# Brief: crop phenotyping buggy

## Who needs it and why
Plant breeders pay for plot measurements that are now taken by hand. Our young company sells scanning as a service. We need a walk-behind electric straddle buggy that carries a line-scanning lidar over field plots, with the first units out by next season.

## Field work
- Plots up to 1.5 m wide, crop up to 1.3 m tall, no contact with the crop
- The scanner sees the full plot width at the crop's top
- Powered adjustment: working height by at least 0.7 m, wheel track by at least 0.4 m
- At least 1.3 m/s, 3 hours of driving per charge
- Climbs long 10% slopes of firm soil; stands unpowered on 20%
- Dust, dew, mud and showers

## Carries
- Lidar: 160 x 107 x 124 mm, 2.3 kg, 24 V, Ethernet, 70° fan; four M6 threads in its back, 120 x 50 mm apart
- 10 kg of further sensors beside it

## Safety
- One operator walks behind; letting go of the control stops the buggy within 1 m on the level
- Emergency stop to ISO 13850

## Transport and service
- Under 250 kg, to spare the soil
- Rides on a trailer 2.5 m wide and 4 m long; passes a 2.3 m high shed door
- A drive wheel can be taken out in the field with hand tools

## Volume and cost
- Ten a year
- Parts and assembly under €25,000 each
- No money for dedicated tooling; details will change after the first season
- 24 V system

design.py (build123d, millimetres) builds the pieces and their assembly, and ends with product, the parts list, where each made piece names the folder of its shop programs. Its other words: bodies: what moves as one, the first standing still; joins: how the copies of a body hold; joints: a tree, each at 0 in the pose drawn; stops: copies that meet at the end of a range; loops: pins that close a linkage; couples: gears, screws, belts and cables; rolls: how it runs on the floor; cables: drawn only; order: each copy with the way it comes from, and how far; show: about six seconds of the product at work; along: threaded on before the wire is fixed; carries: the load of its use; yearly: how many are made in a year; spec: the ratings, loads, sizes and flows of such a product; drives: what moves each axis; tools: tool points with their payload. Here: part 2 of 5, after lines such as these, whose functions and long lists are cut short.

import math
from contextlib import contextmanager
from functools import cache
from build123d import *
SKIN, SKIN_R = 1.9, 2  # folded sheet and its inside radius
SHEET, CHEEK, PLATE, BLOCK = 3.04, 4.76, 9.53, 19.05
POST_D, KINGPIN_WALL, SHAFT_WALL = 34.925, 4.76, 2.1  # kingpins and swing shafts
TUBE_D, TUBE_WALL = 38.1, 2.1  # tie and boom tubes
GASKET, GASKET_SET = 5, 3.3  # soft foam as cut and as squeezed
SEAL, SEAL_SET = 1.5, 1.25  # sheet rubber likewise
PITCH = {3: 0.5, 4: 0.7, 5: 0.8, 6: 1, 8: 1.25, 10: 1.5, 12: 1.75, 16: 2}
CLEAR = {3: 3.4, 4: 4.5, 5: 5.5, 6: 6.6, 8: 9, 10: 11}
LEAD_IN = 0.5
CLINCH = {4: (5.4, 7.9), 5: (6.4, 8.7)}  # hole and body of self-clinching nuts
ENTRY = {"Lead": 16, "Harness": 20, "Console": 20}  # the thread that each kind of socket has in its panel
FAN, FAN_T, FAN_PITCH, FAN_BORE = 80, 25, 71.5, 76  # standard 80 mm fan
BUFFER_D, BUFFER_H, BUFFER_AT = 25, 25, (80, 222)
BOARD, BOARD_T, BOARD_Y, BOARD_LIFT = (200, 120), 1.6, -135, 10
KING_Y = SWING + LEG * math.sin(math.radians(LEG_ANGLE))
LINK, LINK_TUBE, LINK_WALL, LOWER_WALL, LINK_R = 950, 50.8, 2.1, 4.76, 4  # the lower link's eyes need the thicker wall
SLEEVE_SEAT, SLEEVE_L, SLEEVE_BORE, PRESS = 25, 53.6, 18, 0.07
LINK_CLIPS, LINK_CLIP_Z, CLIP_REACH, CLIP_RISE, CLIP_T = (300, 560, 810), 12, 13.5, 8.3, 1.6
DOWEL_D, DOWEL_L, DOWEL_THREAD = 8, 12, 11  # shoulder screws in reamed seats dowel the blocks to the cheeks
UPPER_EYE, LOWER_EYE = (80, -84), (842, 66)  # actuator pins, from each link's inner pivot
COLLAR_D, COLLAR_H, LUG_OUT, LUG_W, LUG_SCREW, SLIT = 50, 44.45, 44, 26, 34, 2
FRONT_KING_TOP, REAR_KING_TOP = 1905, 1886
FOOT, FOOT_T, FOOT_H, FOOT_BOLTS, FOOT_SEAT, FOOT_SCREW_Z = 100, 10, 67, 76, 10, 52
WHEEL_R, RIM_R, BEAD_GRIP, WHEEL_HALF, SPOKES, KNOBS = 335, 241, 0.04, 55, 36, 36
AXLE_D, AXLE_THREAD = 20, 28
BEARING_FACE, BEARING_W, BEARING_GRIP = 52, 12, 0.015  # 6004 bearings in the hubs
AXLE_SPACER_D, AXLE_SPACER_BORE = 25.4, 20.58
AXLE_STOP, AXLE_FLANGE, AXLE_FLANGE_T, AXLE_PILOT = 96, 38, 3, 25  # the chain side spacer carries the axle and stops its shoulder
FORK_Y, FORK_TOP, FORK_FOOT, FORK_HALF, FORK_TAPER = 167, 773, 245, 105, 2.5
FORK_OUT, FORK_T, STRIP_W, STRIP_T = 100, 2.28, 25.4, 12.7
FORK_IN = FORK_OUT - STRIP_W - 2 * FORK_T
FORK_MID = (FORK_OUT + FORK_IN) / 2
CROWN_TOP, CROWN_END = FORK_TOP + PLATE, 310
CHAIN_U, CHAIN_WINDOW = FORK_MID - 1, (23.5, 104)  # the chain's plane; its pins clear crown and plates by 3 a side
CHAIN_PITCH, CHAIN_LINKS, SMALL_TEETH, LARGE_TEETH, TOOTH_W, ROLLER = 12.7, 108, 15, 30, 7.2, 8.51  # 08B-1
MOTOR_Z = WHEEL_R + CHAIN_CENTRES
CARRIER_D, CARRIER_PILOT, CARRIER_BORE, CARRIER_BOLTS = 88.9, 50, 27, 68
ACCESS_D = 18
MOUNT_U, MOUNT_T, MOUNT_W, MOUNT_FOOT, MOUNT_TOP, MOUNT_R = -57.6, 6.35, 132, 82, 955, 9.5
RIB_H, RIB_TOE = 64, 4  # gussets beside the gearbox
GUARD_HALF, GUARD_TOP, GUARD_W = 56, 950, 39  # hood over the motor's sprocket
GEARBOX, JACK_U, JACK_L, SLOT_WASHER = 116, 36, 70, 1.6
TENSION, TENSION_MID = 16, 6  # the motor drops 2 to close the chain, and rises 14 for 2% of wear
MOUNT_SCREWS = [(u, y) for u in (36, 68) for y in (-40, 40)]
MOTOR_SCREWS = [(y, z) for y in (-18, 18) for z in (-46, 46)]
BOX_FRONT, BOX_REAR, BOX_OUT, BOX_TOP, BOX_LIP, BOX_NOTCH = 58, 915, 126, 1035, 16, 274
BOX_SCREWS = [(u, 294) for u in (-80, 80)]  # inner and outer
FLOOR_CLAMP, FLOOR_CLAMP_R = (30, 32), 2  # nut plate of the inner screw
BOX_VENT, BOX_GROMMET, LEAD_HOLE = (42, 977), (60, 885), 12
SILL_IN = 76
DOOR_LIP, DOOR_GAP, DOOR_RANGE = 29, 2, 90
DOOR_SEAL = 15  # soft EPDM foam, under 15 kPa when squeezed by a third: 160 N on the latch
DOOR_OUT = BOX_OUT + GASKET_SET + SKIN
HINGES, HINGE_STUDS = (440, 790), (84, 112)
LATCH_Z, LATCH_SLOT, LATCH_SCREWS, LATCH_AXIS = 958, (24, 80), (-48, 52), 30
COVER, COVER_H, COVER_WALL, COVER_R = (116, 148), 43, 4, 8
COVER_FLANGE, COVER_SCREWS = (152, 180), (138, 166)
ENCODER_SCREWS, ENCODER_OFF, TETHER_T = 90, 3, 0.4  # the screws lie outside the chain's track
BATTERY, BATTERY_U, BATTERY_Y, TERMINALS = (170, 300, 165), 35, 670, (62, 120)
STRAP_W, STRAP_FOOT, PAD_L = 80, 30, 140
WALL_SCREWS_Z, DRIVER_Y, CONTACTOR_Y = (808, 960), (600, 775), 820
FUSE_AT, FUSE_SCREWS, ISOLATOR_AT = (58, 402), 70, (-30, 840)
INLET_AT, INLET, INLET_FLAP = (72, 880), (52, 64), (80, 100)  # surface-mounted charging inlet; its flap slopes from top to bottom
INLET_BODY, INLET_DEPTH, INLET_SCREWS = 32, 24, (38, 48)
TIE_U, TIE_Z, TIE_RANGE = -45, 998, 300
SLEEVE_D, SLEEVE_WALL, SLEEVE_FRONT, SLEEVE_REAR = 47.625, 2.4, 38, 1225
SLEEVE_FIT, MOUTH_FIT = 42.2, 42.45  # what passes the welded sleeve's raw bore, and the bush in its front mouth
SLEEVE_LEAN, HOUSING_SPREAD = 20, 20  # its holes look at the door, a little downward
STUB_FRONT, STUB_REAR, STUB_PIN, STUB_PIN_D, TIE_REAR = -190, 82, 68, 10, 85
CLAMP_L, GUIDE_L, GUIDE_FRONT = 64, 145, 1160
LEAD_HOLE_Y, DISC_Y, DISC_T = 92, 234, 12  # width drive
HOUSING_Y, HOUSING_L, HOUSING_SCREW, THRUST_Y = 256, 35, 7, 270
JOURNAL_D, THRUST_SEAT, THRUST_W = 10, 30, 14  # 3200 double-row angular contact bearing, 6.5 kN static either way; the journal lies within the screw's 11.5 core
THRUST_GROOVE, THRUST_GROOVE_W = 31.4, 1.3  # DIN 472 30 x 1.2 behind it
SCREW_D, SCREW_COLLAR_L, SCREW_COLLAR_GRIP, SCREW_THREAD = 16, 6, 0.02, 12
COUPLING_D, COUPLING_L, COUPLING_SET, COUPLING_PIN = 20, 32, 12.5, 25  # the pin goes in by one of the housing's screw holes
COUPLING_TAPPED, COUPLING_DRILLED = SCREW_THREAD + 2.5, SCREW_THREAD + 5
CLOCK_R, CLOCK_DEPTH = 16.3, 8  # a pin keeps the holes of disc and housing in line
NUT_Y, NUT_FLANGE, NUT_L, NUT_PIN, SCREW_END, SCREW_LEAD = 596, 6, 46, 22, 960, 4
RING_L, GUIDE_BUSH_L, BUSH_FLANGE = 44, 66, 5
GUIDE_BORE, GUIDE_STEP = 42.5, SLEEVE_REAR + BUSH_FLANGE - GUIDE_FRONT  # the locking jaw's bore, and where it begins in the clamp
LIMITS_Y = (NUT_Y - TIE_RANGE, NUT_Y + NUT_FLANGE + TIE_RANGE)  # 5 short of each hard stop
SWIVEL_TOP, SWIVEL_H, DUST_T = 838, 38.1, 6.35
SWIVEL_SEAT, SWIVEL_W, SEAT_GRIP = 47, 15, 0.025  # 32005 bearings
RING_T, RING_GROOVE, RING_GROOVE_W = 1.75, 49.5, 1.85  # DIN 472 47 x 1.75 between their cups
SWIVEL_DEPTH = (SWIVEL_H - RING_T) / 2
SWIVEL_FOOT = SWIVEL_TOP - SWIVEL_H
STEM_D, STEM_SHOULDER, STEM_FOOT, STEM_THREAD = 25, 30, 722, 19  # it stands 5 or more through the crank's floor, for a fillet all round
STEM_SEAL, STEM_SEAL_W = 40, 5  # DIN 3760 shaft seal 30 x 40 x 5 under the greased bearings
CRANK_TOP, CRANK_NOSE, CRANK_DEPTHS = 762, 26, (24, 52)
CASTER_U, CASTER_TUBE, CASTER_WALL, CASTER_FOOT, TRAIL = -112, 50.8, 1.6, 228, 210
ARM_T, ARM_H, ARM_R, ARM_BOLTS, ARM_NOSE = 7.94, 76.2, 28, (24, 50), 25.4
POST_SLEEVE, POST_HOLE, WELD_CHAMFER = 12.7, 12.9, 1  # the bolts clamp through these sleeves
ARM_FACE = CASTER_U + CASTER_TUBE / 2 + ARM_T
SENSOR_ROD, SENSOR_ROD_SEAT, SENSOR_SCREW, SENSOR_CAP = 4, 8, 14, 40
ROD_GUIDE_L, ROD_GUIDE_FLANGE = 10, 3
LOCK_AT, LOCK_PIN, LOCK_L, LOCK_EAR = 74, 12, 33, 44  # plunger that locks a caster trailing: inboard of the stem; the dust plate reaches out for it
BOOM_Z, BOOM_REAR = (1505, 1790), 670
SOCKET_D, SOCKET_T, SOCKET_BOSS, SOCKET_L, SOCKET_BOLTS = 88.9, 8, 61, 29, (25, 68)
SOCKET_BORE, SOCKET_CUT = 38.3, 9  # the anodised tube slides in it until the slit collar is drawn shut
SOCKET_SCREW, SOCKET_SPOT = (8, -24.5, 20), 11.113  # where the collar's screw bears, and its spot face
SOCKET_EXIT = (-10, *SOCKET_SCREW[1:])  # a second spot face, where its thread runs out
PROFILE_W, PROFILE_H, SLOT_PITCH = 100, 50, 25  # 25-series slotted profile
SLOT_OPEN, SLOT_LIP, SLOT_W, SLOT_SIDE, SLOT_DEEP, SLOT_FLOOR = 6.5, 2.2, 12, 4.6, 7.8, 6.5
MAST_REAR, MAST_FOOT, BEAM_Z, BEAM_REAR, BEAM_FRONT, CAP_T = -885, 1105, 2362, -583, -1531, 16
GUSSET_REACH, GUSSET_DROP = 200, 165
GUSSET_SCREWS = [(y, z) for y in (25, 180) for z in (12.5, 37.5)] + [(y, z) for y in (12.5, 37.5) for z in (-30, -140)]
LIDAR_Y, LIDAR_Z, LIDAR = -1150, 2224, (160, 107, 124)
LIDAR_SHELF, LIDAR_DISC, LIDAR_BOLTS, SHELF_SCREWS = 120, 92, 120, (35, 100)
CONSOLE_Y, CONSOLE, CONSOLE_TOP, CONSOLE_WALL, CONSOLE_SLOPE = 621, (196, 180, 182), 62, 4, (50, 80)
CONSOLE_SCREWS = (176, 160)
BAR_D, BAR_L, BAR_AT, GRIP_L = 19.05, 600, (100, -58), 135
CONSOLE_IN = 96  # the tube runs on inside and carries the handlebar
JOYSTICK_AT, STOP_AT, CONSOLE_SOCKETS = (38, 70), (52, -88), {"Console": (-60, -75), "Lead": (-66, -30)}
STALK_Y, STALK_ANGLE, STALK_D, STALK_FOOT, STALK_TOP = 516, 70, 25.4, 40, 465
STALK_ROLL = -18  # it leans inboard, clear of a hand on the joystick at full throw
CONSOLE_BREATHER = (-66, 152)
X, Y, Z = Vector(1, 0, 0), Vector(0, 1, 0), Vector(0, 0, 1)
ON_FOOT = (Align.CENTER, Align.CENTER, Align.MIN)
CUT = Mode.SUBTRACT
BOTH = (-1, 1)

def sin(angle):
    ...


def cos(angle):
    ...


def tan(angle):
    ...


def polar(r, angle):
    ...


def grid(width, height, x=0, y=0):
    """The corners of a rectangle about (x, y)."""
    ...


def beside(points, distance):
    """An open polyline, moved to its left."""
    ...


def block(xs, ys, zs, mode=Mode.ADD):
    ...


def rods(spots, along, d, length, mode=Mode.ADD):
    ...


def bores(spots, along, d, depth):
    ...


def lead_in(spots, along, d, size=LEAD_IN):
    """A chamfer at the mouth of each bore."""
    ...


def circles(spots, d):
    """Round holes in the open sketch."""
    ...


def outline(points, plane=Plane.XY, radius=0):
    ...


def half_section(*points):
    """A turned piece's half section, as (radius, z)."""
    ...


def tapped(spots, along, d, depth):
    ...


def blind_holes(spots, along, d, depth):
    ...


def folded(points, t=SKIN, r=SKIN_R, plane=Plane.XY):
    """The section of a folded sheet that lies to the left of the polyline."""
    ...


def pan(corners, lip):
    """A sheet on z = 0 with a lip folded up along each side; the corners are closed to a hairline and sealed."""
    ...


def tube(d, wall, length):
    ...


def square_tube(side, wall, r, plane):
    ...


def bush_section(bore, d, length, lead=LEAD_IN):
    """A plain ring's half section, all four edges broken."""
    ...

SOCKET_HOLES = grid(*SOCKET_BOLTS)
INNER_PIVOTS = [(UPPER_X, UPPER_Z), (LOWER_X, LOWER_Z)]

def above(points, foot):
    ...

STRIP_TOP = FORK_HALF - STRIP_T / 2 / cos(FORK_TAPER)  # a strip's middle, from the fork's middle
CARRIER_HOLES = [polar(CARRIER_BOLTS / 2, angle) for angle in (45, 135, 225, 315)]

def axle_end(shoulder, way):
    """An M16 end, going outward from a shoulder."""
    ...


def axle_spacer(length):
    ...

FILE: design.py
def make_chain_side_spacer():
    """From the wheel's bearing, at z = 0, to a flange on the cover plate and a pilot in its reamed hole."""
    bore, lip, body, flange, pilot = AXLE_D / 2 + 0.025, 8.25, AXLE_SPACER_D / 2, AXLE_FLANGE / 2, AXLE_PILOT / 2 - 0.02
    stop, plate, end = AXLE_STOP - BEARING_FACE, FORK_OUT - FORK_T - BEARING_FACE, FORK_OUT - BEARING_FACE - 0.15
    outside = [(body - 0.3, 0), (body, 0.3), (body, plate - AXLE_FLANGE_T), (flange, plate - AXLE_FLANGE_T), (flange, plate), (pilot, plate), (pilot, end - 0.3), (pilot - 0.3, end)]
    with BuildPart() as part:
        revolve(half_section(*outside, (lip, end), (lip, stop), (bore, stop), (bore, 0.3), (bore + 0.3, 0)), Axis.Z)
    return part.part


def make_fork_boss():
    return axle_spacer(STRIP_W)


CARRIER_L = CHAIN_U - TOOTH_W / 2 - WHEEL_HALF


def make_sprocket_carrier():
    bore, hub, pilot, end = CARRIER_BORE / 2, 20.93, CARRIER_PILOT / 2 - 0.03, CARRIER_L + 6
    with BuildPart() as part:
        revolve(half_section((bore, -2.5), (hub - 0.5, -2.5), (hub, -2), (hub, 0), (CARRIER_D / 2, 0), (CARRIER_D / 2, CARRIER_L), (pilot, CARRIER_L), (pilot, end - 0.5), (pilot - 0.5, end), (bore, end)), Axis.Z)
        bores(CARRIER_HOLES, Z, 8.4, CARRIER_L)
    return part.part


def make_motor_bracket():
    axis = MOTOR_Z - CROWN_TOP
    with BuildPart() as part:
        extrude(folded([(0, MOUNT_TOP - CROWN_TOP), (0, 0), (MOUNT_FOOT, 0)], MOUNT_T, MOUNT_R, Plane.XZ), MOUNT_W / 2, both=True)
        bores(MOUNT_SCREWS, Z, CLEAR[6], MOUNT_T)
        bores([(JACK_U, 0)], Z, CLEAR[8], MOUNT_T)
        with BuildSketch(Plane.YZ):
            with Locations((0, axis + TENSION_MID)):
                SlotCenterToCenter(TENSION, 40.5, rotation=90)
                with Locations(*MOTOR_SCREWS):
                    SlotCenterToCenter(TENSION, CLEAR[6], rotation=90)
        extrude(amount=MOUNT_T, mode=CUT)
    return part.part


def make_motor_gusset():
    t, toe = MOUNT_T, MOUNT_FOOT - 2
    with BuildPart() as part:
        extrude(outline([(t, t + MOUNT_R), (t + MOUNT_R, t), (toe, t), (toe, t + RIB_TOE), (t + RIB_TOE, RIB_H), (t, RIB_H)]), CHEEK, dir=Z)
    return part.part


# ================================================================ made pieces: side boxes, with z = 0 on the crown
BOX_H = BOX_TOP - CROWN_TOP
BOX_MID = (BOX_FRONT + BOX_REAR) / 2
FLANGE_HOLES = [(i * COVER_SCREWS[0] / 2, j * COVER_SCREWS[1] / 2) for i in (-1, 0, 1) for j in (-1, 0, 1) if i or j]
COVER_HOLES = [(FORK_Y + y, MOTOR_Z + z) for y, z in FLANGE_HOLES]
ENCODER_HOLES = [(FORK_Y + s * ENCODER_SCREWS / 2, MOTOR_Z) for s in BOTH]
DRIVER_HOLES = [(y, z) for y in DRIVER_Y for z in WALL_SCREWS_Z]
CONTACTOR_HOLES = [(CONTACTOR_Y, z) for z in WALL_SCREWS_Z]
STRAP_HOLES = [(BATTERY_U, BATTERY_Y + s * (BATTERY[1] / 2 + STRAP_FOOT - 10)) for s in BOTH]
FUSE_HOLES = [(FUSE_AT[0], FUSE_AT[1] + s * FUSE_SCREWS / 2) for s in BOTH]
ISOLATOR_HOLES = [(ISOLATOR_AT[0] + s * 24, ISOLATOR_AT[1]) for s in BOTH]
ENCODER_LEAD = (FORK_Y + 40, MOTOR_Z + 40)
GUARD_U = SKIN - FORK_OUT + GUARD_W / 2
INLET_HOLES = grid(*INLET_SCREWS, *INLET_AT)


def make_left_box():
    """Inner wall, floor and lip in one fold; at the front the crown is the floor."""
    section = [(-FORK_OUT, BOX_H - BOX_LIP), (-FORK_OUT, 0), (BOX_OUT, 0), (BOX_OUT, BOX_LIP)]
    front, bend = BOX_FRONT + SKIN, SKIN + SKIN_R

    def in_wall(spots, d):
        bores([(-FORK_OUT, y, z - CROWN_TOP) for y, z in spots], X, d, SKIN)

    with BuildPart() as part:
        extrude(folded(section, plane=Plane.XZ.offset(-front)), BOX_REAR - SKIN - front, dir=Y)
        block((-FORK_OUT, BOX_OUT), (front, BOX_NOTCH), (0, bend + 1), CUT)
        block((0, BOX_OUT), (front, BOX_NOTCH), (0, BOX_LIP), CUT)
        block((-FORK_OUT, SKIN - FORK_OUT), (front, BOX_NOTCH - 3), (0, bend + 1))
        with BuildSketch(Plane.YZ.offset(-FORK_OUT)), Locations((FORK_Y, MOTOR_Z + TENSION_MID - CROWN_TOP)):
            with Locations((0, 0), *MOTOR_SCREWS):  # for the shaft, and to tension and oil the chain
                SlotCenterToCenter(TENSION, 14, rotation=90)
        extrude(amount=SKIN, mode=CUT)
        in_wall([ENCODER_LEAD], LEAD_HOLE)
        in_wall(COVER_HOLES, CLINCH[5][0])
        in_wall(ENCODER_HOLES, CLINCH[4][0])
        in_wall(DRIVER_HOLES + CONTACTOR_HOLES, CLEAR[5])
        bores(BOX_SCREWS, Z, CLINCH[5][0], SKIN)
        bores(STRAP_HOLES + FUSE_HOLES, Z, CLEAR[5], SKIN)
        bores([(HINGE_STUDS[0], y) for y in HINGES], Z, 5, SKIN)
    return part.part


def make_right_box():
    with BuildPart() as part:
        add(mirror(make_left_box(), Plane.YZ, mode=Mode.PRIVATE))
    return part.part


def make_floor_clamp():
    """It holds the box's thin floor down on the crown right up to the inner wall, which the drive's torque lifts."""
    with BuildPart() as part:
        with BuildSketch():
            RectangleRounded(*FLOOR_CLAMP, FLOOR_CLAMP_R)
            circles([(0, 0)], 5)
        extrude(amount=PLATE)
    return part.part


def make_box_roof():
    with BuildPart() as part:
        extrude(folded([(BOX_OUT, -BOX_LIP), (BOX_OUT, 0), (-FORK_OUT, 0), (-FORK_OUT, -BOX_LIP)], plane=Plane.XZ), (BOX_REAR - BOX_FRONT) / 2 - SKIN, both=True)
    return part.part


def make_box_sill():
    """It carries floor and lip on beside the crown, under the two outer crown screws."""
    with BuildPart() as part:
        extrude(folded([(SILL_IN, 0), (BOX_OUT, 0), (BOX_OUT, BOX_LIP)], plane=Plane.XZ), BOX_NOTCH - FORK_Y - 0.1, both=True)
        bores([(FORK_MID, s * STRIP_TOP) for s in BOTH], Z, CLEAR[6], SKIN)
    return part.part


def make_chain_guard():
    """Half of the hood that shuts the chain off from the electrics."""
    top = GUARD_TOP - CROWN_TOP
    with BuildPart() as part:
        extrude(folded([(GUARD_HALF, 0.5), (GUARD_HALF, top), (0.1, top)], plane=Plane.YZ), GUARD_W / 2, both=True)
        bores([(0, GUARD_HALF, ENCODER_LEAD[1] - CROWN_TOP)], -Y, LEAD_HOLE, SKIN)
    return part.part


def box_end(holes):
    with BuildPart() as part:
        with BuildSketch():
            with Locations(((BOX_OUT - FORK_OUT) / 2, BOX_H / 2)):
                RectangleRounded(BOX_OUT + FORK_OUT, BOX_H, SKIN + SKIN_R)
            for spots, d in [([(TIE_U, TIE_Z)], SLEEVE_D + 0.4), ([BOX_VENT], FAN_BORE), (grid(FAN_PITCH, FAN_PITCH, *BOX_VENT), CLEAR[4]), *holes]:
                circles(above(spots, CROWN_TOP), d)
        extrude(amount=SKIN)
    return part.part


def make_box_front():
    return box_end([([BOX_GROMMET], 20)])


def make_box_rear():
    return box_end([([ISOLATOR_AT], 32), ([INLET_AT], INLET_BODY + 0.5), (ISOLATOR_HOLES + INLET_HOLES, CLEAR[4])])


DOOR = (BOX_REAR - BOX_FRONT + 2 * (DOOR_GAP + SKIN), BOX_H + 2 * (DOOR_GAP + SKIN))
DOOR_Z = CROWN_TOP + BOX_H / 2


DOOR_CORNERS = [(i * DOOR[0] / 2, j * DOOR[1] / 2) for i, j in ((-1, -1), (1, -1), (1, 1), (-1, 1))]


def door(hand):
    """Seen from inside; the hinges lie toward the rear."""
    h = DOOR[1] / 2
    with BuildPart() as part:
        add(pan(DOOR_CORNERS, DOOR_LIP))
        with BuildSketch():
            with Locations((0, LATCH_Z - DOOR_Z + 5)):
                RectangleRounded(*LATCH_SLOT, 3)
        extrude(amount=SKIN, mode=CUT)
        bores([(0, LATCH_Z - DOOR_Z + z) for z in LATCH_SCREWS], Z, CLINCH[4][0], SKIN)
        bores([(hand * (BOX_MID - y), -h, DOOR_OUT - HINGE_STUDS[1]) for y in HINGES], Y, 5, SKIN)
    return part.part


def make_left_door():
    return door(1)


def make_right_door():
    return door(-1)


def make_door_gasket():
    """It lies on the lips of roof and floor, and reaches past the edges of the end plates."""
    with BuildPart() as part:
        with BuildSketch():
            RectangleRounded(BOX_REAR - BOX_FRONT + DOOR_GAP, BOX_H, 4)
            RectangleRounded(BOX_REAR - BOX_FRONT - 2 * DOOR_SEAL, BOX_H - 2 * DOOR_SEAL, 4, mode=CUT)
        extrude(amount=GASKET)
    return part.part


def cover_body():
    with BuildSketch() as sketch:
        RectangleRounded(*COVER, COVER_R)
    return sketch.sketch


def cover_pocket():
    with BuildSketch() as sketch:
        RectangleRounded(*[size - 2 * COVER_WALL for size in COVER], COVER_R)
    return sketch.sketch


def cover_flange():
    with BuildSketch() as sketch:
        RectangleRounded(*COVER_FLANGE, 6)
        circles(FLANGE_HOLES, CLEAR[5])
        add(cover_pocket(), mode=CUT)
    return sketch.sketch


def make_encoder_cover():
    with BuildPart() as part:
        extrude(cover_body(), COVER_H)
        extrude(Plane.XY.offset(COVER_H) * cover_flange(), COVER_WALL, dir=-Z)
        extrude(Plane.XY.offset(COVER_WALL) * cover_pocket(), COVER_H, dir=Z, mode=CUT)
    return part.part


def make_cover_gasket():
    with BuildPart() as part:
        extrude(cover_flange(), SEAL)
    return part.part


def make_battery_strap():
    half, height = BATTERY[1] / 2 + GASKET_SET, BATTERY[2] + GASKET_SET
    foot = half + STRAP_FOOT
    with BuildPart() as part:
        extrude(folded([(-foot, 0), (-half, 0), (-half, height), (half, height), (half, 0), (foot, 0)], plane=Plane.YZ), STRAP_W / 2, both=True)
        bores([(0, y - BATTERY_Y) for _, y in STRAP_HOLES], Z, CLINCH[5][0], SKIN)
    return part.part


def make_battery_pad():
    with BuildPart() as part:
        with BuildSketch():
            RectangleRounded(STRAP_W, PAD_L, 4)
        extrude(amount=GASKET)
    return part.part


# ================================================================ made pieces: tie rods, with z along the rod
HOUSING_WAYS = [Vector(*polar(1, s * HOUSING_SPREAD)) for s in BOTH]


def make_tie_sleeve():
    """Its holes look along +x, so it serves both sides."""
    r = SLEEVE_D / 2
    with BuildPart() as part:
        tube(SLEEVE_D, SLEEVE_WALL, SLEEVE_REAR - SLEEVE_FRONT)
        bores([(-r, 0, STUB_PIN - SLEEVE_FRONT)], X, STUB_PIN_D, SLEEVE_D)
        bores([(0, 0, DISC_Y + DISC_T / 2 - SLEEVE_FRONT)], X, CLEAR[5], r)
        for way in HOUSING_WAYS:
            bores([(0, 0, HOUSING_Y + HOUSING_SCREW - SLEEVE_FRONT)], way, CLEAR[6], r)
        bores([(0, 0, LEAD_HOLE_Y - SLEEVE_FRONT)], X, LEAD_HOLE, r)
        bores([(0, 0, y - SLEEVE_FRONT) for y in LIMITS_Y], X, 8.4, r)
    return part.part


def make_stub_tube():
    with BuildPart() as part:
        tube(TUBE_D, TUBE_WALL, STUB_REAR - STUB_FRONT)
        bores([(-TUBE_D / 2, 0, STUB_PIN - STUB_FRONT)], X, STUB_PIN_D, TUBE_D)
    return part.part


def make_tie_tube():
    with BuildPart() as part:
        tube(TUBE_D, TUBE_WALL, 2 * KING_Y + TIE_REAR - NUT_Y - NUT_FLANGE)
        bores([(-TUBE_D / 2, 0, NUT_PIN)], X, 6, TUBE_D)
    return part.part


def sleeve_bush(bore, d, length):
    """A bush that enters the sleeve from z = 0 on, its flange behind it."""
    a, b, flange = bore / 2, d / 2, SLEEVE_D / 2 - 0.2
    return half_section((a + 0.5, -BUSH_FLANGE), (flange, -BUSH_FLANGE), (flange, 0), (b, 0), (b, length - 0.6), (b - 0.6, length), (a, length), (a, 0.5 - BUSH_FLANGE))


def make_stub_bush():
    with BuildPart() as part:
        revolve(sleeve_bush(TUBE_D + 0.15, MOUTH_FIT, STUB_REAR - SLEEVE_FRONT), Axis.Z)
        bores([(-SLEEVE_D / 2, 0, STUB_PIN - SLEEVE_FRONT)], X, STUB_PIN_D, SLEEVE_D)
    return part.part


def make_guide_bush():
    """It lines the locking jaw, so the tie tube touches no metal, and is slit for the lever to close it. Its flange is trapped against the sleeve's end."""
    with BuildPart() as part:
        revolve(sleeve_bush(TUBE_D + 0.25, GUIDE_BORE - 0.04, GUIDE_BUSH_L), Axis.Z)
        block((0, SLEEVE_D), (-SLIT / 2, SLIT / 2), (-BUSH_FLANGE, GUIDE_BUSH_L), CUT)
    return part.part


def make_slide_ring():
    with BuildPart() as part:
        revolve(bush_section(TUBE_D + 0.15, SLEEVE_FIT, RING_L, 0.4), Axis.Z)
        bores([(-SLEEVE_D / 2, 0, NUT_PIN)], X, 6.2, SLEEVE_D)
    return part.part


WIDTH_MOTOR_HOLES = [polar(16, angle) for angle in (45, 135, 225, 315)]


def make_motor_disc():
    with BuildPart() as part:
        revolve(bush_section(25.1, SLEEVE_FIT, DISC_T), Axis.Z)
        bores(WIDTH_MOTOR_HOLES, Z, CLEAR[4], DISC_T)
        bores([(0, 0, DISC_T / 2)], X, 5, SLEEVE_D)
        bores([(-CLOCK_R, 0, 0)], Z, 4, DISC_T)
    return part.part


def make_screw_housing():
    r, bore, seat = SLEEVE_FIT / 2, THRUST_SEAT / 2, THRUST_Y - HOUSING_Y
    near, far = seat + THRUST_W, seat + THRUST_W + THRUST_GROOVE_W
    inside = [(bore + 0.5, HOUSING_L), (bore, HOUSING_L - 0.5), (bore, far), (THRUST_GROOVE / 2, far), (THRUST_GROOVE / 2, near), (bore, near), (bore, seat), (11.5, seat)]
    with BuildPart() as part:
        revolve(half_section((11.5, 0), (r - 0.5, 0), (r, 0.5), (r, HOUSING_L - 0.5), (r - 0.5, HOUSING_L), *inside), Axis.Z)
        for way in HOUSING_WAYS:
            bores([(0, 0, HOUSING_SCREW)], way, 6, r)
        blind_holes([(-CLOCK_R, 0, 0)], Z, 4.2, CLOCK_DEPTH + 1)
    return part.part


def make_screw_collar():
    """Pressed on the journal, its sharp bore against the screw's core, it gives the bearing a shoulder all round."""
    bore, r, length = (JOURNAL_D - SCREW_COLLAR_GRIP) / 2, SCREW_D / 2, SCREW_COLLAR_L
    with BuildPart() as part:
        revolve(half_section((bore, 0), (r - 0.3, 0), (r, 0.3), (r, length - 0.3), (r - 0.3, length), (bore, length)), Axis.Z)
    return part.part


def make_screw_coupling():
    """On the motor's flatted shaft at one end; at the other it is the nut that draws the lead screw against its bearing, and is pinned to it."""
    r, major, core = COUPLING_D / 2, JOURNAL_D / 2, (JOURNAL_D - PITCH[JOURNAL_D]) / 2
    thread_end, drill_end = COUPLING_L - COUPLING_TAPPED, COUPLING_L - COUPLING_DRILLED
    with BuildPart() as part:
        revolve(half_section((4, 0), (r - 0.5, 0), (r, 0.5), (r, COUPLING_L - 2.5), (r - 2.5, COUPLING_L), (major, COUPLING_L), (major, thread_end), (core, thread_end), (core, drill_end), (4, drill_end - 0.15)), Axis.Z)
        bores([(0, 0, COUPLING_SET)], X, 4, r)
        bores([Z * COUPLING_PIN - HOUSING_WAYS[0] * r], HOUSING_WAYS[0], 4, COUPLING_D)
    return part.part


# ================================================================ made pieces: casters
SWIVEL_BORE = SWIVEL_SEAT - SEAT_GRIP


def make_swivel_block():
    with BuildPart() as part:
        with BuildSketch():
            RectangleRounded(FOOT, FOOT, 10)
            circles(grid(FOOT_BOLTS, FOOT_BOLTS), CLEAR[8])
            circles([(0, 0)], SWIVEL_BORE)
        extrude(amount=SWIVEL_H)
        bores([(0, 0, SWIVEL_H - SWIVEL_DEPTH)], -Z, RING_GROOVE, RING_GROOVE_W)
        lead_in([(0, 0, 0)], Z, SWIVEL_BORE)
        lead_in([(0, 0, SWIVEL_H)], -Z, SWIVEL_BORE)
    return part.part


def make_dust_plate():
    """It reaches inboard past the swivel block, to carry the caster's lock."""
    with BuildPart() as part:
        with BuildSketch():
            with Locations((-LOCK_EAR / 2, 0)):
                RectangleRounded(FOOT + LOCK_EAR, FOOT, 10)
            circles([(-LOCK_AT, 0)], 20.4)
            circles(grid(FOOT_BOLTS, FOOT_BOLTS), CLEAR[8])
            circles([(0, 0)], STEM_SEAL)
        extrude(amount=DUST_T)
        lead_in([(0, 0, DUST_T)], -Z, STEM_SEAL)
    return part.part


STEM_SEAT, CONE_TOP = SWIVEL_FOOT + SWIVEL_DEPTH - SWIVEL_W, SWIVEL_TOP - SWIVEL_DEPTH + SWIVEL_W
STEM_END = CONE_TOP - 0.3  # so that the nut sets the bearings
STEM_WASHER = 5  # hardened; it carries the upper cone's thrust to the nut


def make_caster_stem():
    r, shoulder = STEM_D / 2 - 0.01, STEM_SHOULDER / 2
    crank, seat, end = CRANK_TOP - STEM_FOOT, STEM_SEAT - STEM_FOOT, STEM_END - STEM_FOOT
    tip = end + STEM_THREAD
    with BuildPart() as part:
        revolve(half_section((0, 0), (r - 1, 0), (r, 1), (r, crank), (shoulder, crank), (shoulder, seat - 0.4), (shoulder - 0.4, seat), (r, seat), (r, end - 0.6), (r - 0.6, end), (5, end), (5, tip - 1), (4, tip), (0, tip)), Axis.Z)
        tapped([(0, 0, tip)], -Z, SENSOR_ROD, SENSOR_ROD_SEAT + 2)
    return part.part


CRANK_REACH = -CASTER_U - CASTER_TUBE / 2
CRANK_SLOPE = math.degrees(math.atan2(CRANK_DEPTHS[1] - CRANK_DEPTHS[0], CRANK_REACH + CRANK_NOSE))


def make_caster_crank():
    """A channel that deepens from the stem, at x = 0, to the post; its web's top is z = 0."""
    half, (shallow, deep) = CASTER_TUBE / 2, CRANK_DEPTHS
    with BuildPart() as part:
        extrude(folded([(half, -deep), (half, 0), (-half, 0), (-half, -deep)], SHEET, SHEET, Plane.YZ.offset(-CRANK_NOSE)), CRANK_NOSE + CRANK_REACH, dir=X)
        extrude(outline([(-CRANK_NOSE, -shallow), (-CRANK_NOSE, -deep), (CRANK_REACH, -deep)], Plane.XZ), half, both=True, mode=CUT)
        bores([(0, 0, 0)], -Z, STEM_D + 0.2, SHEET)
        bores([(LOCK_AT, 0, 0)], -Z, LOCK_PIN + 0.4, SHEET)
    return part.part

def make_crank_floor():
    length = (CRANK_NOSE + CRANK_REACH) / cos(CRANK_SLOPE) - SHEET * tan(CRANK_SLOPE)
    with BuildPart() as part:
        with BuildSketch():
            Rectangle(length, CASTER_TUBE - 2 * SHEET - 0.2, align=(Align.MIN, Align.CENTER))
            with Locations((CRANK_NOSE / cos(CRANK_SLOPE) - 0.4, 0)):
                SlotCenterToCenter(2, STEM_D + 0.2, mode=CUT)
        extrude(amount=SHEET)
    return part.part


def post_holes(side):
    return [(side * CASTER_TUBE / 2, y, WHEEL_R + z - CASTER_FOOT) for y, z in grid(*ARM_BOLTS)]


def make_caster_post():
    with BuildPart() as part:
        extrude(square_tube(CASTER_TUBE, CASTER_WALL, LINK_R, Plane.XY), CRANK_TOP - CASTER_FOOT)
        bores(post_holes(-1), X, POST_HOLE, CASTER_TUBE)
        for s in BOTH:
            lead_in(post_holes(s), -s * X, POST_HOLE, WELD_CHAMFER)
    return part.part


def make_post_sleeve():
    with BuildPart() as part:
        tube(POST_SLEEVE, TUBE_WALL, CASTER_TUBE)
    return part.part


ARM_HOLES = [*grid(*ARM_BOLTS), (-(CASTER_TUBE + ARM_NOSE) / 2, 0)]


def make_trailing_plate():
    front, half = -CASTER_TUBE / 2 - ARM_NOSE, ARM_H / 2
    with BuildPart() as part:
        with BuildSketch() as plan:
            with BuildLine():
                Polyline((TRAIL, ARM_R), (CASTER_TUBE / 2, half), (front, half), (front, -half), (CASTER_TUBE / 2, -half), (TRAIL, -ARM_R))
                ThreePointArc((TRAIL, -ARM_R), (TRAIL + ARM_R, 0), (TRAIL, ARM_R))
            make_face()
            fillet(plan.vertices().group_by(Axis.X)[0], 12)
            circles(ARM_HOLES, 8.4)
            circles([(TRAIL, 0)], AXLE_D)
        extrude(amount=ARM_T)
    return part.part


def make_arm_nose():
    with BuildPart() as part:
        Box(ARM_H - 20, ARM_NOSE, CASTER_TUBE, align=ON_FOOT)
        bores([(0, 0, 0)], Z, 8.4, CASTER_TUBE)
    return part.part


def make_arm_spacer():
    return axle_spacer(CASTER_TUBE)


def make_caster_axle():
    """z runs outward from the wheel's middle; the collar lies between wheel bearing and trailing plate."""
    journal, collar = AXLE_D / 2 - 0.01, 13.4
    inner = ARM_FACE - CASTER_TUBE - 2 * ARM_T + 1
    with BuildPart() as part:
        revolve(half_section(*reversed(axle_end(inner, -1)), (journal, ARM_FACE), (collar, ARM_FACE), (collar, -BEARING_FACE), (journal, -BEARING_FACE), *axle_end(FORK_IN - 1, 1)), Axis.Z)
    return part.part


SENSOR_ROD_FOOT, SENSOR_ROD_TOP = STEM_END + STEM_THREAD - SENSOR_ROD_SEAT, REAR_KING_TOP + 8


def make_sensor_rod():
    with BuildPart() as part:
        Cylinder(SENSOR_ROD / 2, SENSOR_ROD_TOP - SENSOR_ROD_FOOT, align=ON_FOOT)
    return part.part


def make_rod_guide():
    """It plugs the kingpin's top, at z = 0, and carries the sensor rod just under the magnet; a funnel finds the rod."""
    bore, seat, flange = SENSOR_ROD / 2 + 0.1, POST_D / 2 - KINGPIN_WALL - 0.125, POST_D / 2 - 2
    with BuildPart() as part:
        revolve(half_section((bore + 2, -ROD_GUIDE_L), (seat - 1, -ROD_GUIDE_L), (seat, 1 - ROD_GUIDE_L), (seat, 0), (flange, 0), (flange, ROD_GUIDE_FLANGE), (bore, ROD_GUIDE_FLANGE), (bore, 2 - ROD_GUIDE_L)), Axis.Z)
    return part.part


# ================================================================ made pieces: boom
def make_boom_tube():
    with BuildPart() as part:
        tube(TUBE_D, TUBE_WALL, BOOM_REAR - MAST_REAR)
    return part.part


def make_tube_socket():
    bore, boss, flange = SOCKET_BORE / 2, SOCKET_BOSS / 2, SOCKET_D / 2
    with BuildPart() as part:
        revolve(half_section((bore + 0.5, 0), (flange, 0), (flange, SOCKET_T - 0.5), (flange - 0.5, SOCKET_T), (boss, SOCKET_T), (boss, SOCKET_L - 1), (boss - 1, SOCKET_L), (bore + 0.5, SOCKET_L), (bore, SOCKET_L - 0.5), (bore, 0.5)), Axis.Z)
        bores(SOCKET_HOLES, Z, CLEAR[6], SOCKET_T)
        _, y, z = SOCKET_SCREW
        bores([SOCKET_SCREW], X, SOCKET_SPOT, boss)
        bores([SOCKET_EXIT], -X, SOCKET_SPOT, boss)
        bores([(0, y, z)], X, CLEAR[6], boss)
        bores([(0, y, z)], -X, 6, boss)
        block((-SLIT / 2, SLIT / 2), (-flange, 0), (0, SOCKET_L), CUT)
        block((-boss - 1, boss + 1), (-boss - 1, 0), (SOCKET_CUT, SOCKET_CUT + SLIT), CUT)
    return part.part


def profile_outline():
    """Four slots on each wide face and two on each narrow one."""
    slot = [(-SLOT_OPEN / 2, 0), (-SLOT_OPEN / 2, SLOT_LIP), (-SLOT_W / 2, SLOT_LIP), (-SLOT_W / 2, SLOT_SIDE), (-SLOT_FLOOR / 2, SLOT_DEEP)]
    slot += [(-along, deep) for along, deep in reversed(slot)]
    points = []
    for angle, width, out in ((0, PROFILE_W, PROFILE_H), (90, PROFILE_H, PROFILE_W), (180, PROFILE_W, PROFILE_H), (270, PROFILE_H, PROFILE_W)):
        middles = [SLOT_PITCH * (k + 0.5) - width / 2 for k in range(width // SLOT_PITCH)]
        face = [(1 - width / 2, 0), *[(middle + along, deep) for middle in middles for along, deep in slot], (width / 2 - 1, 0)]
        points += [(x * cos(angle) - (deep - out / 2) * sin(angle), x * sin(angle) + (deep - out / 2) * cos(angle)) for x, deep in face]
    return points


def profile_voids():
    """Two voids that reach up between the slots, with a web between them."""
    wall = 2
    floor, end, skin = PROFILE_H / 2 - SLOT_DEEP - wall, PROFILE_W / 2 - SLOT_DEEP - wall, PROFILE_H / 2 - SLOT_LIP
    root, tip = SLOT_PITCH / 2 - SLOT_FLOOR / 2 - wall / 2, SLOT_PITCH / 2 - SLOT_W / 2 - wall
    upper = [(end, floor), (SLOT_PITCH + root, floor), (SLOT_PITCH + tip, floor + 4), (SLOT_PITCH + tip, skin), (SLOT_PITCH - tip, skin), (SLOT_PITCH - tip, floor + 4), (SLOT_PITCH - root, floor), (root, floor), (tip, floor + 4), (tip, skin), (wall / 2, skin)]
    void = upper + [(x, -y) for x, y in reversed(upper)]
    return [void, [(-x, -y) for x, y in void]]


def slotted_profile(length):
    with BuildPart() as part:
        with BuildSketch():
            add(outline(profile_outline()))
            for void in profile_voids():
                add(outline(void), mode=CUT)
        extrude(amount=length)
    return part.part


def make_mast():
    return slotted_profile(BEAM_Z - MAST_FOOT)


def make_top_beam():
    return slotted_profile(BEAM_REAR - BEAM_FRONT)


def make_mast_gusset():
    """From the mast's front face and the beam's underside."""
    with BuildPart() as part:
        with BuildSketch():
            with BuildLine():
                sweep = GUSSET_REACH - PROFILE_H - 20
                Polyline((PROFILE_H, -sweep), (PROFILE_H, -GUSSET_DROP), (0, -GUSSET_DROP), (0, PROFILE_H), (GUSSET_REACH, PROFILE_H), (GUSSET_REACH, 0), (PROFILE_H + sweep, 0))
                RadiusArc((PROFILE_H, -sweep), (PROFILE_H + sweep, 0), sweep)
            make_face()
            circles(GUSSET_SCREWS, CLEAR[6])
        extrude(amount=CHEEK)
    return part.part


LIDAR_HOLES = [(s * LIDAR_BOLTS / 2, z) for s in BOTH for z in (-25, 25)]
SHELF_HOLES = [(s * 1.5 * SLOT_PITCH, -y) for s in BOTH for y in SHELF_SCREWS]


def make_lidar_bracket():
    """A shelf under the beam, at z = 0, folded down to a disc whose face is y = 0."""
    drop = BEAM_Z - LIDAR_Z
    with BuildPart() as part:
        extrude(folded([(CHEEK, -drop), (CHEEK, 0), (-LIDAR_SHELF, 0)], CHEEK, 6, Plane.YZ), PROFILE_W / 2, both=True)
        rods([(0, 0, -drop)], Y, 2 * LIDAR_DISC, CHEEK)
        bores([(0, 0, -drop)], Y, 60, CHEEK)
        bores([(x, 0, z - drop) for x, z in LIDAR_HOLES], Y, CLEAR[6], CHEEK)
        bores(SHELF_HOLES, -Z, CLEAR[6], CHEEK)
    return part.part


# ================================================================ made pieces: console, from where its tube enters
CONSOLE_FLOOR = CONSOLE_TOP - CONSOLE[2]
CONSOLE_HOLES = grid(*CONSOLE_SCREWS, 0, CONSOLE[1] / 2)
JOYSTICK_HOLES = [(JOYSTICK_AT[0] + s * 30, JOYSTICK_AT[1]) for s in BOTH]


def make_console_tube():
    length = CONSOLE_Y - TIE_REAR - 2
    with BuildPart() as part:
        tube(TUBE_D, TUBE_WALL, length + CONSOLE_IN)
    return part.part


def make_tablet_stalk():
    with BuildPart() as part:
        tube(STALK_D, TUBE_WALL, STALK_TOP - STALK_FOOT)
    return part.part


def make_handlebar():
    with BuildPart() as part:
        tube(BAR_D, TUBE_WALL, BAR_L)
    return part.part


def make_console_housing():
    (width, depth, _), (run, fall), wall = CONSOLE, CONSOLE_SLOPE, CONSOLE_WALL
    side = [(depth, CONSOLE_FLOOR), (depth, CONSOLE_TOP - fall), (depth - run, CONSOLE_TOP), (0, CONSOLE_TOP), (0, CONSOLE_FLOOR)]
    with BuildPart() as part:
        extrude(outline(side, Plane.YZ), width / 2, both=True)
        fillet([e for e in part.edges() if e.center().Z > CONSOLE_FLOOR + 1], 6)
        extrude(outline(beside(side, wall), Plane.YZ, 0), width / 2 - wall, both=True, mode=CUT)
        rods([(0, wall, 0)], Y, SOCKET_D + 4, wall)
        for x, y in CONSOLE_HOLES:
            block((x - 7, x + 7), (y - 7, y + 7), (CONSOLE_FLOOR, CONSOLE_FLOOR + 16))
        bores([(-width / 2, *BAR_AT)], X, BAR_D + 1, width)
        bores([(0, 0, 0)], Y, TUBE_D + 1, 2 * wall)
        bores([(x, y, CONSOLE_FLOOR) for x, y in CONSOLE_HOLES], Z, 5, 12)
        bores([(x, 0, z) for x, z in SOCKET_HOLES], Y, CLEAR[6], 2 * wall)
        bores([(STOP_AT[0], 0, STOP_AT[1])], Y, 22.3, wall)  # standard 22 mm control hole
        for kind, (x, z) in CONSOLE_SOCKETS.items():
            bores([(x, 0, z)], Y, ENTRY[kind] + 0.3, wall)
        bores([(*JOYSTICK_AT, CONSOLE_TOP)], -Z, 44, wall)
        bores([(x, y, CONSOLE_TOP) for x, y in JOYSTICK_HOLES], -Z, CLEAR[4], wall)
    return part.part


def make_console_floor():
    with BuildPart() as part:
        with BuildSketch():
            with Locations((0, CONSOLE[1] / 2)):
                RectangleRounded(*CONSOLE[:2], 6)
            circles(CONSOLE_HOLES, CLEAR[4])
            circles([CONSOLE_BREATHER], 16.3)
        extrude(amount=SKIN)
    return part.part


# ================================================================ standard parts
ACROSS_FLATS = {3: 5.5, 5: 8, 6: 10, 8: 13, 10: 16, 16: 24, 20: 30}
BUTTON_HEADS = {3: (5.7, 1.65), 4: (7.6, 2.2), 5: (9.5, 2.75), 6: (10.5, 3.3), 8: (14, 4.4), 10: (17.5, 5.5)}
CAP_HEADS = {4: 7, 5: 8.5, 6: 10, 8: 13}
LOCK_NUTS = {5: (4.7, 6.2), 6: (5.2, 7), 8: (6.8, 9.2), 10: (8.4, 11.4), 16: (14.8, 19.6)}


def hexagon(flats, z0, z1, mode=Mode.ADD):
    with BuildSketch(Plane.XY.offset(z0)) as sketch:
        RegularPolygon(flats / 2, 6, major_radius=False)
    extrude(sketch.sketch, z1 - z0, mode=mode)


def turned(*points):
    with BuildPart() as part:
        revolve(half_section(*points), Axis.Z)
    return part.part


def ring(bore, d, z0, z1):
    return turned((bore / 2, z0), (d / 2, z0), (d / 2, z1), (bore / 2, z1))


def make_button_screw(d, length):
    head, k = BUTTON_HEADS[d]
    with BuildPart() as part:
        add(turned((0, -length), (d / 2, -length), (d / 2, 0), (head / 2, 0), (head / 2, 0.15 * k), (0.45 * head, 0.4 * k), (0.4 * d, k), (0, k)))
        hexagon(0.6 * d, 0.45 * k, k, CUT)
    return part.part


def make_cap_screw(d, length):
    head = CAP_HEADS[d] / 2
    with BuildPart() as part:
        add(turned((0, -length), (d / 2, -length), (d / 2, 0), (head, 0), (head, 0.9 * d), (head - 0.1 * d, d), (0, d)))
        hexagon(0.8 * d, 0.45 * d, d, CUT)
    return part.part


def make_countersunk_screw(d, length):
    return turned((0, -length), (d / 2, -length), (d / 2, -0.62 * d), (1.12 * d, 0), (0, 0))


def make_set_screw(d, length):
    return turned((0, -length), (d / 2 - 0.5, -length), (d / 2, 0.5 - length), (d / 2, 0), (0, 0))


def make_lock_nut(d):
    flats, top = LOCK_NUTS[d]
    with BuildPart() as part:
        hexagon(ACROSS_FLATS[d], 0, flats)
        Cylinder(0.45 * ACROSS_FLATS[d], top, align=ON_FOOT)
        bores([(0, 0, 0)], Z, d, top)
    return part.part


def make_thin_nut(d):
    with BuildPart() as part:
        hexagon(ACROSS_FLATS[d], 0, d / 2)
        bores([(0, 0, 0)], Z, d, d)
    return part.part


def make_clinch_nut(d):
    shank, body = CLINCH[d]
    return turned((d / 2, -0.9), (shank / 2, -0.9), (shank / 2, 0), (body / 2, 0), (body / 2, 2), (d / 2, 2))


def make_pin(d, length):
    return turned((0, 0), (d / 2 - 0.6, 0), (d / 2, 0.6), (d / 2, length - 0.6), (d / 2 - 0.6, length), (0, length))


def make_spring_pin(d, length):
    return ring(0.6 * d, d, -length, 0)


def make_flanged_bush(bore, d, length, flange, t):
    return turned((bore / 2, t - length), (d / 2 - 0.4, t - length), (d / 2, t - length + 0.8), (d / 2, 0), (flange / 2, 0), (flange / 2, t), (bore / 2 + LEAD_IN, t), (bore / 2, t - LEAD_IN))


def make_shoulder_screw(d, length):
    """ISO 7379; z = 0 is the shoulder."""
    thread, reach, head, high = {10: (8, 13, 16, 7), 12: (10, 16, 18, 8)}[d]
    r, neck = d / 2 - 0.01, thread / 2 - 1
    with BuildPart() as part:
        add(turned((0, -reach), (thread / 2, -reach), (thread / 2, -3), (neck, -3), (neck, 0), (r, 0), (r, length), (head / 2, length), (head / 2, length + high), (0, length + high)))
        hexagon(d / 2, length + 3, length + high, CUT)
    return part.part


def make_dowel_screw():
    """A button head shoulder screw; z = 0 is under the head."""
    r, head, high, tip = DOWEL_D / 2 - 0.01, 6.5, BUTTON_HEADS[6][1], -DOWEL_L - DOWEL_THREAD
    with BuildPart() as part:
        add(turned((0, tip), (3, tip), (3, -DOWEL_L), (r, -DOWEL_L), (r, 0), (head, 0), (head, 0.5), (0.9 * head, 0.4 * high), (3, high), (0, high)))
        hexagon(4, 1, high, CUT)
    return part.part


def make_hex_bolt(d, length):
    with BuildPart() as part:
        hexagon(ACROSS_FLATS[d], 0, 5.3)
        rods([(0, 0, 0)], -Z, d, length)
    return part.part


def make_nut(d):
    with BuildPart() as part:
        hexagon(ACROSS_FLATS[d], 0, 0.85 * d)
        bores([(0, 0, 0)], Z, d, d)
    return part.part


def make_shaft_circlip():
    """DIN 471 20 x 1.2, sprung into its groove; the ring thins toward its lugs."""
    inner, t, back, lug, gap, hole = 9.5, 1.2, 2.6, 4, 3.6, 2
    across, hanging = (gap + lug) / 2, (Align.CENTER, Align.MAX)
    with BuildPart() as part:
        with BuildSketch() as flat:
            with Locations((0, 0.2 * back)):
                Circle(inner + 0.8 * back)
            with Locations(*[(s * across, -0.6 * inner) for s in BOTH]):
                Rectangle(lug, inner + lug, align=hanging)
            Circle(inner + lug, mode=Mode.INTERSECT)
            Circle(inner, mode=CUT)
            Rectangle(gap, inner + 2 * lug, align=hanging, mode=CUT)
            fillet(flat.vertices(), 0.15 * back)
            circles([(s * across, -math.sqrt((inner + lug - hole) ** 2 - across**2)) for s in BOTH], hole)
        extrude(amount=t)
    return part.part


def make_circlip(bore, groove, t):
    with BuildPart() as part:
        add(ring(bore, groove, 0, t))
        block((-3.3, 3.3), (-groove, 0), (0, t), CUT)
    return part.part


BLIND_RIVET_D = 4.8  # body diameter
BLIND_RIVET_GRIP = CLIP_T + LINK_WALL  # stack that it is drawn set in
BLIND_RIVET_HEAD = 10.1  # head diameter
BLIND_RIVET_RIM = 0.7  # thickness of the head's rim, over the sheet
BLIND_RIVET_CROWN = 2  # height of the head over the sheet
BLIND_RIVET_SINK = 0.0  # depth of the 120 degree countersink, 0 for a dome head
BLIND_RIVET_BULB = 7.0  # diameter of the set blind end
BLIND_RIVET_MANDREL = 2.95  # mandrel diameter


def make_blind_rivet_body():
    bore, back = BLIND_RIVET_MANDREL / 2, -BLIND_RIVET_GRIP
    with BuildPart() as body:
        with BuildSketch(Plane.XZ):
            with BuildLine():
                Polyline((BLIND_RIVET_HEAD / 2, BLIND_RIVET_RIM), (BLIND_RIVET_HEAD / 2, 0), (BLIND_RIVET_D / 2, -BLIND_RIVET_SINK), (BLIND_RIVET_D / 2, back))
                Spline((BLIND_RIVET_D / 2, back), (BLIND_RIVET_BULB / 2, back - 0.4 * BLIND_RIVET_D), (0.54 * BLIND_RIVET_D, back - BLIND_RIVET_D), tangents=((1, 0), (-0.2, -1)))  # swollen by the mandrel
                Polyline((0.54 * BLIND_RIVET_D, back - BLIND_RIVET_D), (bore, back - BLIND_RIVET_D), (bore, BLIND_RIVET_CROWN))
                ThreePointArc((bore, BLIND_RIVET_CROWN), (0.32 * BLIND_RIVET_HEAD, BLIND_RIVET_RIM + 0.72 * (BLIND_RIVET_CROWN - BLIND_RIVET_RIM)), (BLIND_RIVET_HEAD / 2, BLIND_RIVET_RIM))
            make_face()
        revolve(axis=Axis.Z)
    return body.part


def make_blind_rivet_mandrel():
    top, tail = 0.3 * BLIND_RIVET_CROWN, -BLIND_RIVET_GRIP - BLIND_RIVET_D
    with BuildPart() as mandrel:
        with Locations((0, 0, (top + tail) / 2)):
            Cylinder(BLIND_RIVET_MANDREL / 2, top - tail)  # broken off inside the head
        with Locations((0, 0, tail - 0.2 * BLIND_RIVET_D)):
            Cylinder(0.46 * BLIND_RIVET_D, 0.4 * BLIND_RIVET_D)
        fillet(mandrel.edges().group_by(Axis.Z)[0], 0.25 * BLIND_RIVET_D)
    return mandrel.part


def make_tube_plug(d, wall):
    """Its sprung ribs are drawn as a smooth skirt"""
    r = d / 2 - wall + PRESS / 2
    return turned((0, 1.5), (d / 2 - 1, 1.5), (d / 2, 0), (r, 0), (r, -7), (r - 0.5, -8), (r - 1.2, -8), (r - 1.2, 0), (0, 0))


def make_cable_bush():
    r = LEAD_HOLE / 2 + 0.2
    return turned((3.5, -3.5), (r - 0.5, -3.5), (r, -3), (r, 0), (8, 0), (8, 1.5), (3.5, 1.5))


def make_blanking_plug():
    r = ACCESS_D / 2 + 0.2
    return turned((0, 0), (r - 2, 0), (r - 2, -3.5), (r - 0.5, -3.5), (r, -3), (r, 0), (r + 2, 0), (r + 2, 1.5), (0, 1.5))


def make_mast_tie():
    """Its foot clamps the lips of a slot in the mast, whose face is z = 0; two leads pass along y."""
    with BuildPart() as part:
        block((-3.2, 3.2), (-4, 4), (-SLOT_LIP, 0))
        block((-5.5, 5.5), (-4, 4), (-SLOT_LIP - 2, -SLOT_LIP))
        with BuildSketch(Plane.XZ), Locations((0, 9)):
            RectangleRounded(20, 18, 4)
            RectangleRounded(16, 9, 4, mode=CUT)
        extrude(amount=4, both=True)
    return part.part


def make_swivel_cup():
    return turned((18.5, 0), (23.5, 0), (23.5, 11.5), (21.5, 11.5))


def make_swivel_cone():
    return turned((12.5, 0), (16, 0), (18.6, 0.5), (21.48, 11.5), (19, 14), (15.5, 14), (15.5, 15), (12.5, 15))


def make_caster_lock():
    """An index plunger at rest, its pin drawn back into the body; set, the pin stands out by 12."""
    return turned((0, -LOCK_L), (9, -LOCK_L), (10, 1 - LOCK_L), (10, 0), (14, 0), (14, 8), (8, 8), (8, 18), (15.5, 22), (15.5, 38), (12, 42), (0, 42))


def make_slot_nut():
    with BuildPart() as part:
        half = [(3.1, -0.5), (3.1, -SLOT_LIP), (5.8, -SLOT_LIP), (5.8, -SLOT_SIDE + 0.1), (3.6, -7)]
        extrude(outline(half + [(-y, z) for y, z in reversed(half)], Plane.YZ), 8, both=True)
        bores([(0, 0, 0)], -Z, 6, 8)
    return part.part


def make_cable_clip():
    """A rubber-lined P-clip; its screw is at the origin."""
    with BuildPart() as part:
        rods([(CLIP_REACH, -6, CLIP_RISE)], Y, 2 * CLIP_RISE, 12)
        block((-6, CLIP_REACH), (-6, 6), (0, CLIP_T))
        bores([(CLIP_REACH, -6, CLIP_RISE)], Y, 12.2, 12)
        bores([(0, 0, 0)], Z, 5.3, CLIP_T)
    return part.part


def make_standoff():
    with BuildPart() as part:
        hexagon(5.5, 0, BOARD_LIFT)
        rods([(0, 0, 0)], -Z, 3, 6)
        bores([(0, 0, BOARD_LIFT)], -Z, 3, 7)
    return part.part


def make_fork_stay():
    with BuildPart() as part:
        hexagon(ACROSS_FLATS[6], 0, STRIP_W)
        bores([(0, 0, 0)], Z, 5, STRIP_W)
    return part.part


def make_rubber_buffer():
    r = BUFFER_D / 2
    return turned((0, -10), (3, -10), (3, 0), (r, 0), (r, BUFFER_H), (3, BUFFER_H), (3, BUFFER_H - 9), (0, BUFFER_H - 9))


def make_panel_socket(d):
    """The entry thread d goes through the panel; the plug screws on in front."""
    front = d / 2 - 2
    return turned((0, -15), (d / 2, -15), (d / 2, 0), (d / 2 + 2, 0), (d / 2 + 2, 3), (front, 3), (front, 13), (0, 13))


def make_cable_plug(d):
    front, r = d / 2 - 2, d / 2 + 1.5
    return turned((front, 3), (r, 3), (r, 16), (r - 1.5, 16), (r - 1.5, 2.2 * d), (front - 1, 2.8 * d), (0, 2.8 * d), (0, 13.5), (front, 13.5))


def make_socket_cap():
    return turned((6, 3), (9, 3), (9, 16), (0, 16), (0, 13.5), (6, 13.5))


def make_breather():
    with BuildPart() as part:
        add(turned((0, -10), (8, -10), (8, 0), (9, 0), (9, 12), (7, 14), (0, 14)))
        hexagon(19, 0, 5)
    return part.part


def make_grommet():
    return turned((7.5, -2), (13, -2), (13, 0), (10, 0), (10, SKIN), (13, SKIN), (13, SKIN + 2), (7.5, SKIN + 2))


def make_post_plug():
    with BuildPart() as part:
        with BuildSketch():
            RectangleRounded(CASTER_TUBE, CASTER_TUBE, LINK_R)
        extrude(amount=3)
        extrude(square_tube(CASTER_TUBE - 2 * CASTER_WALL, 1.2, LINK_R - CASTER_WALL, Plane.XY), -14)
    return part.part


def make_beam_cap():
    with BuildPart() as part:
        with BuildSketch():
            RectangleRounded(PROFILE_W, PROFILE_H, 2)
        extrude(amount=CAP_T)
        chamfer(part.edges().group_by(Axis.Z)[-1], 1)
        for void in profile_voids():
            extrude(outline(beside([void[-1], *void, void[0]], -PRESS / 2)[1:-1]), 8, dir=-Z)
    return part.part


# ================================================================ cast tube clamps: (axis and lug direction, bore, outside, length) of each jaw
CROSS_JAWS = [(Plane.XY, 35, 50, CLAMP_L), (Plane((TIE_U, 0, 0), -X, Y), 38.2, 53, CLAMP_L)]
GUIDE_JAWS = [(Plane((0, 0, GUIDE_STEP / 2), X, -Z), SLEEVE_D + 0.1, 58, GUIDE_STEP), (Plane((0, 0, (GUIDE_STEP + GUIDE_L) / 2), X, -Z), GUIDE_BORE, 58, GUIDE_L - GUIDE_STEP)]
JOINER_JAWS = [(Plane((0, 0, z), X, Z), 38.2, 53, 50) for z in (-25, 25)]
STALK_JAWS = [(Plane((0, 0, 0), -Z, Y), 38.2, 53, 60), (Plane((0, *polar(STALK_FOOT + 30, STALK_ANGLE)), X, (0, *polar(1, STALK_ANGLE))), STALK_D + 0.1, 38, 60)]

BAR_JAWS = [(Plane((0, CONSOLE_IN - 30, 0), -X, -Y), 38.2, 53, 60), (Plane((0, *BAR_AT), Y, -X), BAR_D + 0.1, 32, 60)]
STALK_WAY, STALK_ACROSS = Vector(0, *polar(1, STALK_ANGLE)).rotate(Axis.Y, STALK_ROLL), X.rotate(Axis.Y, STALK_ROLL)
DOCK_JAWS = [(Plane(STALK_WAY * -17.5, STALK_ACROSS, -STALK_WAY), STALK_D + 0.1, 38, 35)]


def jaw_screw(jaw):
    """Where a jaw's M8 screw bears."""
    plane, _, outside, _ = jaw
    return Location(plane) * Location(Plane((outside / 2 + 8, LUG_W / 2, 0), z_dir=Y))


def tube_clamp(jaws, neck=None):
    with BuildPart() as part:
        for plane, _, outside, length in jaws:
            with Locations(plane):
                Cylinder(outside / 2, length)
                Box(outside / 2 + 8, LUG_W, 24, align=(Align.MIN, Align.CENTER, Align.CENTER))
            with Locations(jaw_screw((plane, 0, outside, 0))):
                Cylinder(12, LUG_W, align=(Align.CENTER, Align.CENTER, Align.MAX))
        if neck:
            rods(*neck)
        for jaw in jaws:
            plane, bore, outside, length = jaw
            with Locations(plane):
                Cylinder(bore / 2, length, mode=CUT)
                Box(outside, SLIT, length, align=(Align.MIN, Align.CENTER, Align.CENTER), mode=CUT)
            with Locations(jaw_screw(jaw)):
                Cylinder(4, LUG_W, align=(Align.CENTER, Align.CENTER, Align.MAX), mode=CUT)
                Cylinder(4.5, LUG_W / 2, align=(Align.CENTER, Align.CENTER, Align.MAX), mode=CUT)
    return part.part


def make_cross_clamp():
    return tube_clamp(CROSS_JAWS, ([(0, 0, 0)], -X, 42, -TIE_U))


def make_guide_clamp():
    with BuildPart() as part:
        add(tube_clamp(GUIDE_JAWS))
        bores([(0, 0, GUIDE_L)], -Z, 46, 6)
    return part.part


def make_tube_joiner():
    return tube_clamp(JOINER_JAWS)


def make_stalk_clamp():
    with BuildPart() as part:
        add(tube_clamp(STALK_JAWS, ([(0, 0, 0)], (0, *polar(1, STALK_ANGLE)), 38, STALK_FOOT)))
        bores([(0, 0, 0)], Y, 38.2, 60)
    return part.part


def make_handlebar_clamp():
    start, end = [jaw[0].origin for jaw in BAR_JAWS]
    return tube_clamp(BAR_JAWS, ([start], end - start, 28, (end - start).length))


def make_clamping_lever():
    with BuildPart() as part:
        add(turned((0, -25), (4, -25), (4, 0), (8, 0), (8, 10), (10, 12), (10, 32), (0, 33)))
        extrude(outline([(0, 17), (100, 30), (100, 38), (0, 30)], Plane.XZ), 6, both=True)
    return part.part


# ================================================================ bought drives
def eye_place(pivot, eye, lift):
    return Vector(*pivot) + Vector(*eye).rotate(Axis.Z, lift)


def actuator_span(lift=0):
    """From the rear pin to the rod's pin, in the leg's plane."""
    return eye_place(INNER_PIVOTS[1], LOWER_EYE, lift) - eye_place(INNER_PIVOTS[0], UPPER_EYE, lift)


ACTUATOR_L = actuator_span().length
ACTUATOR_MOTOR = 55  # below the tube
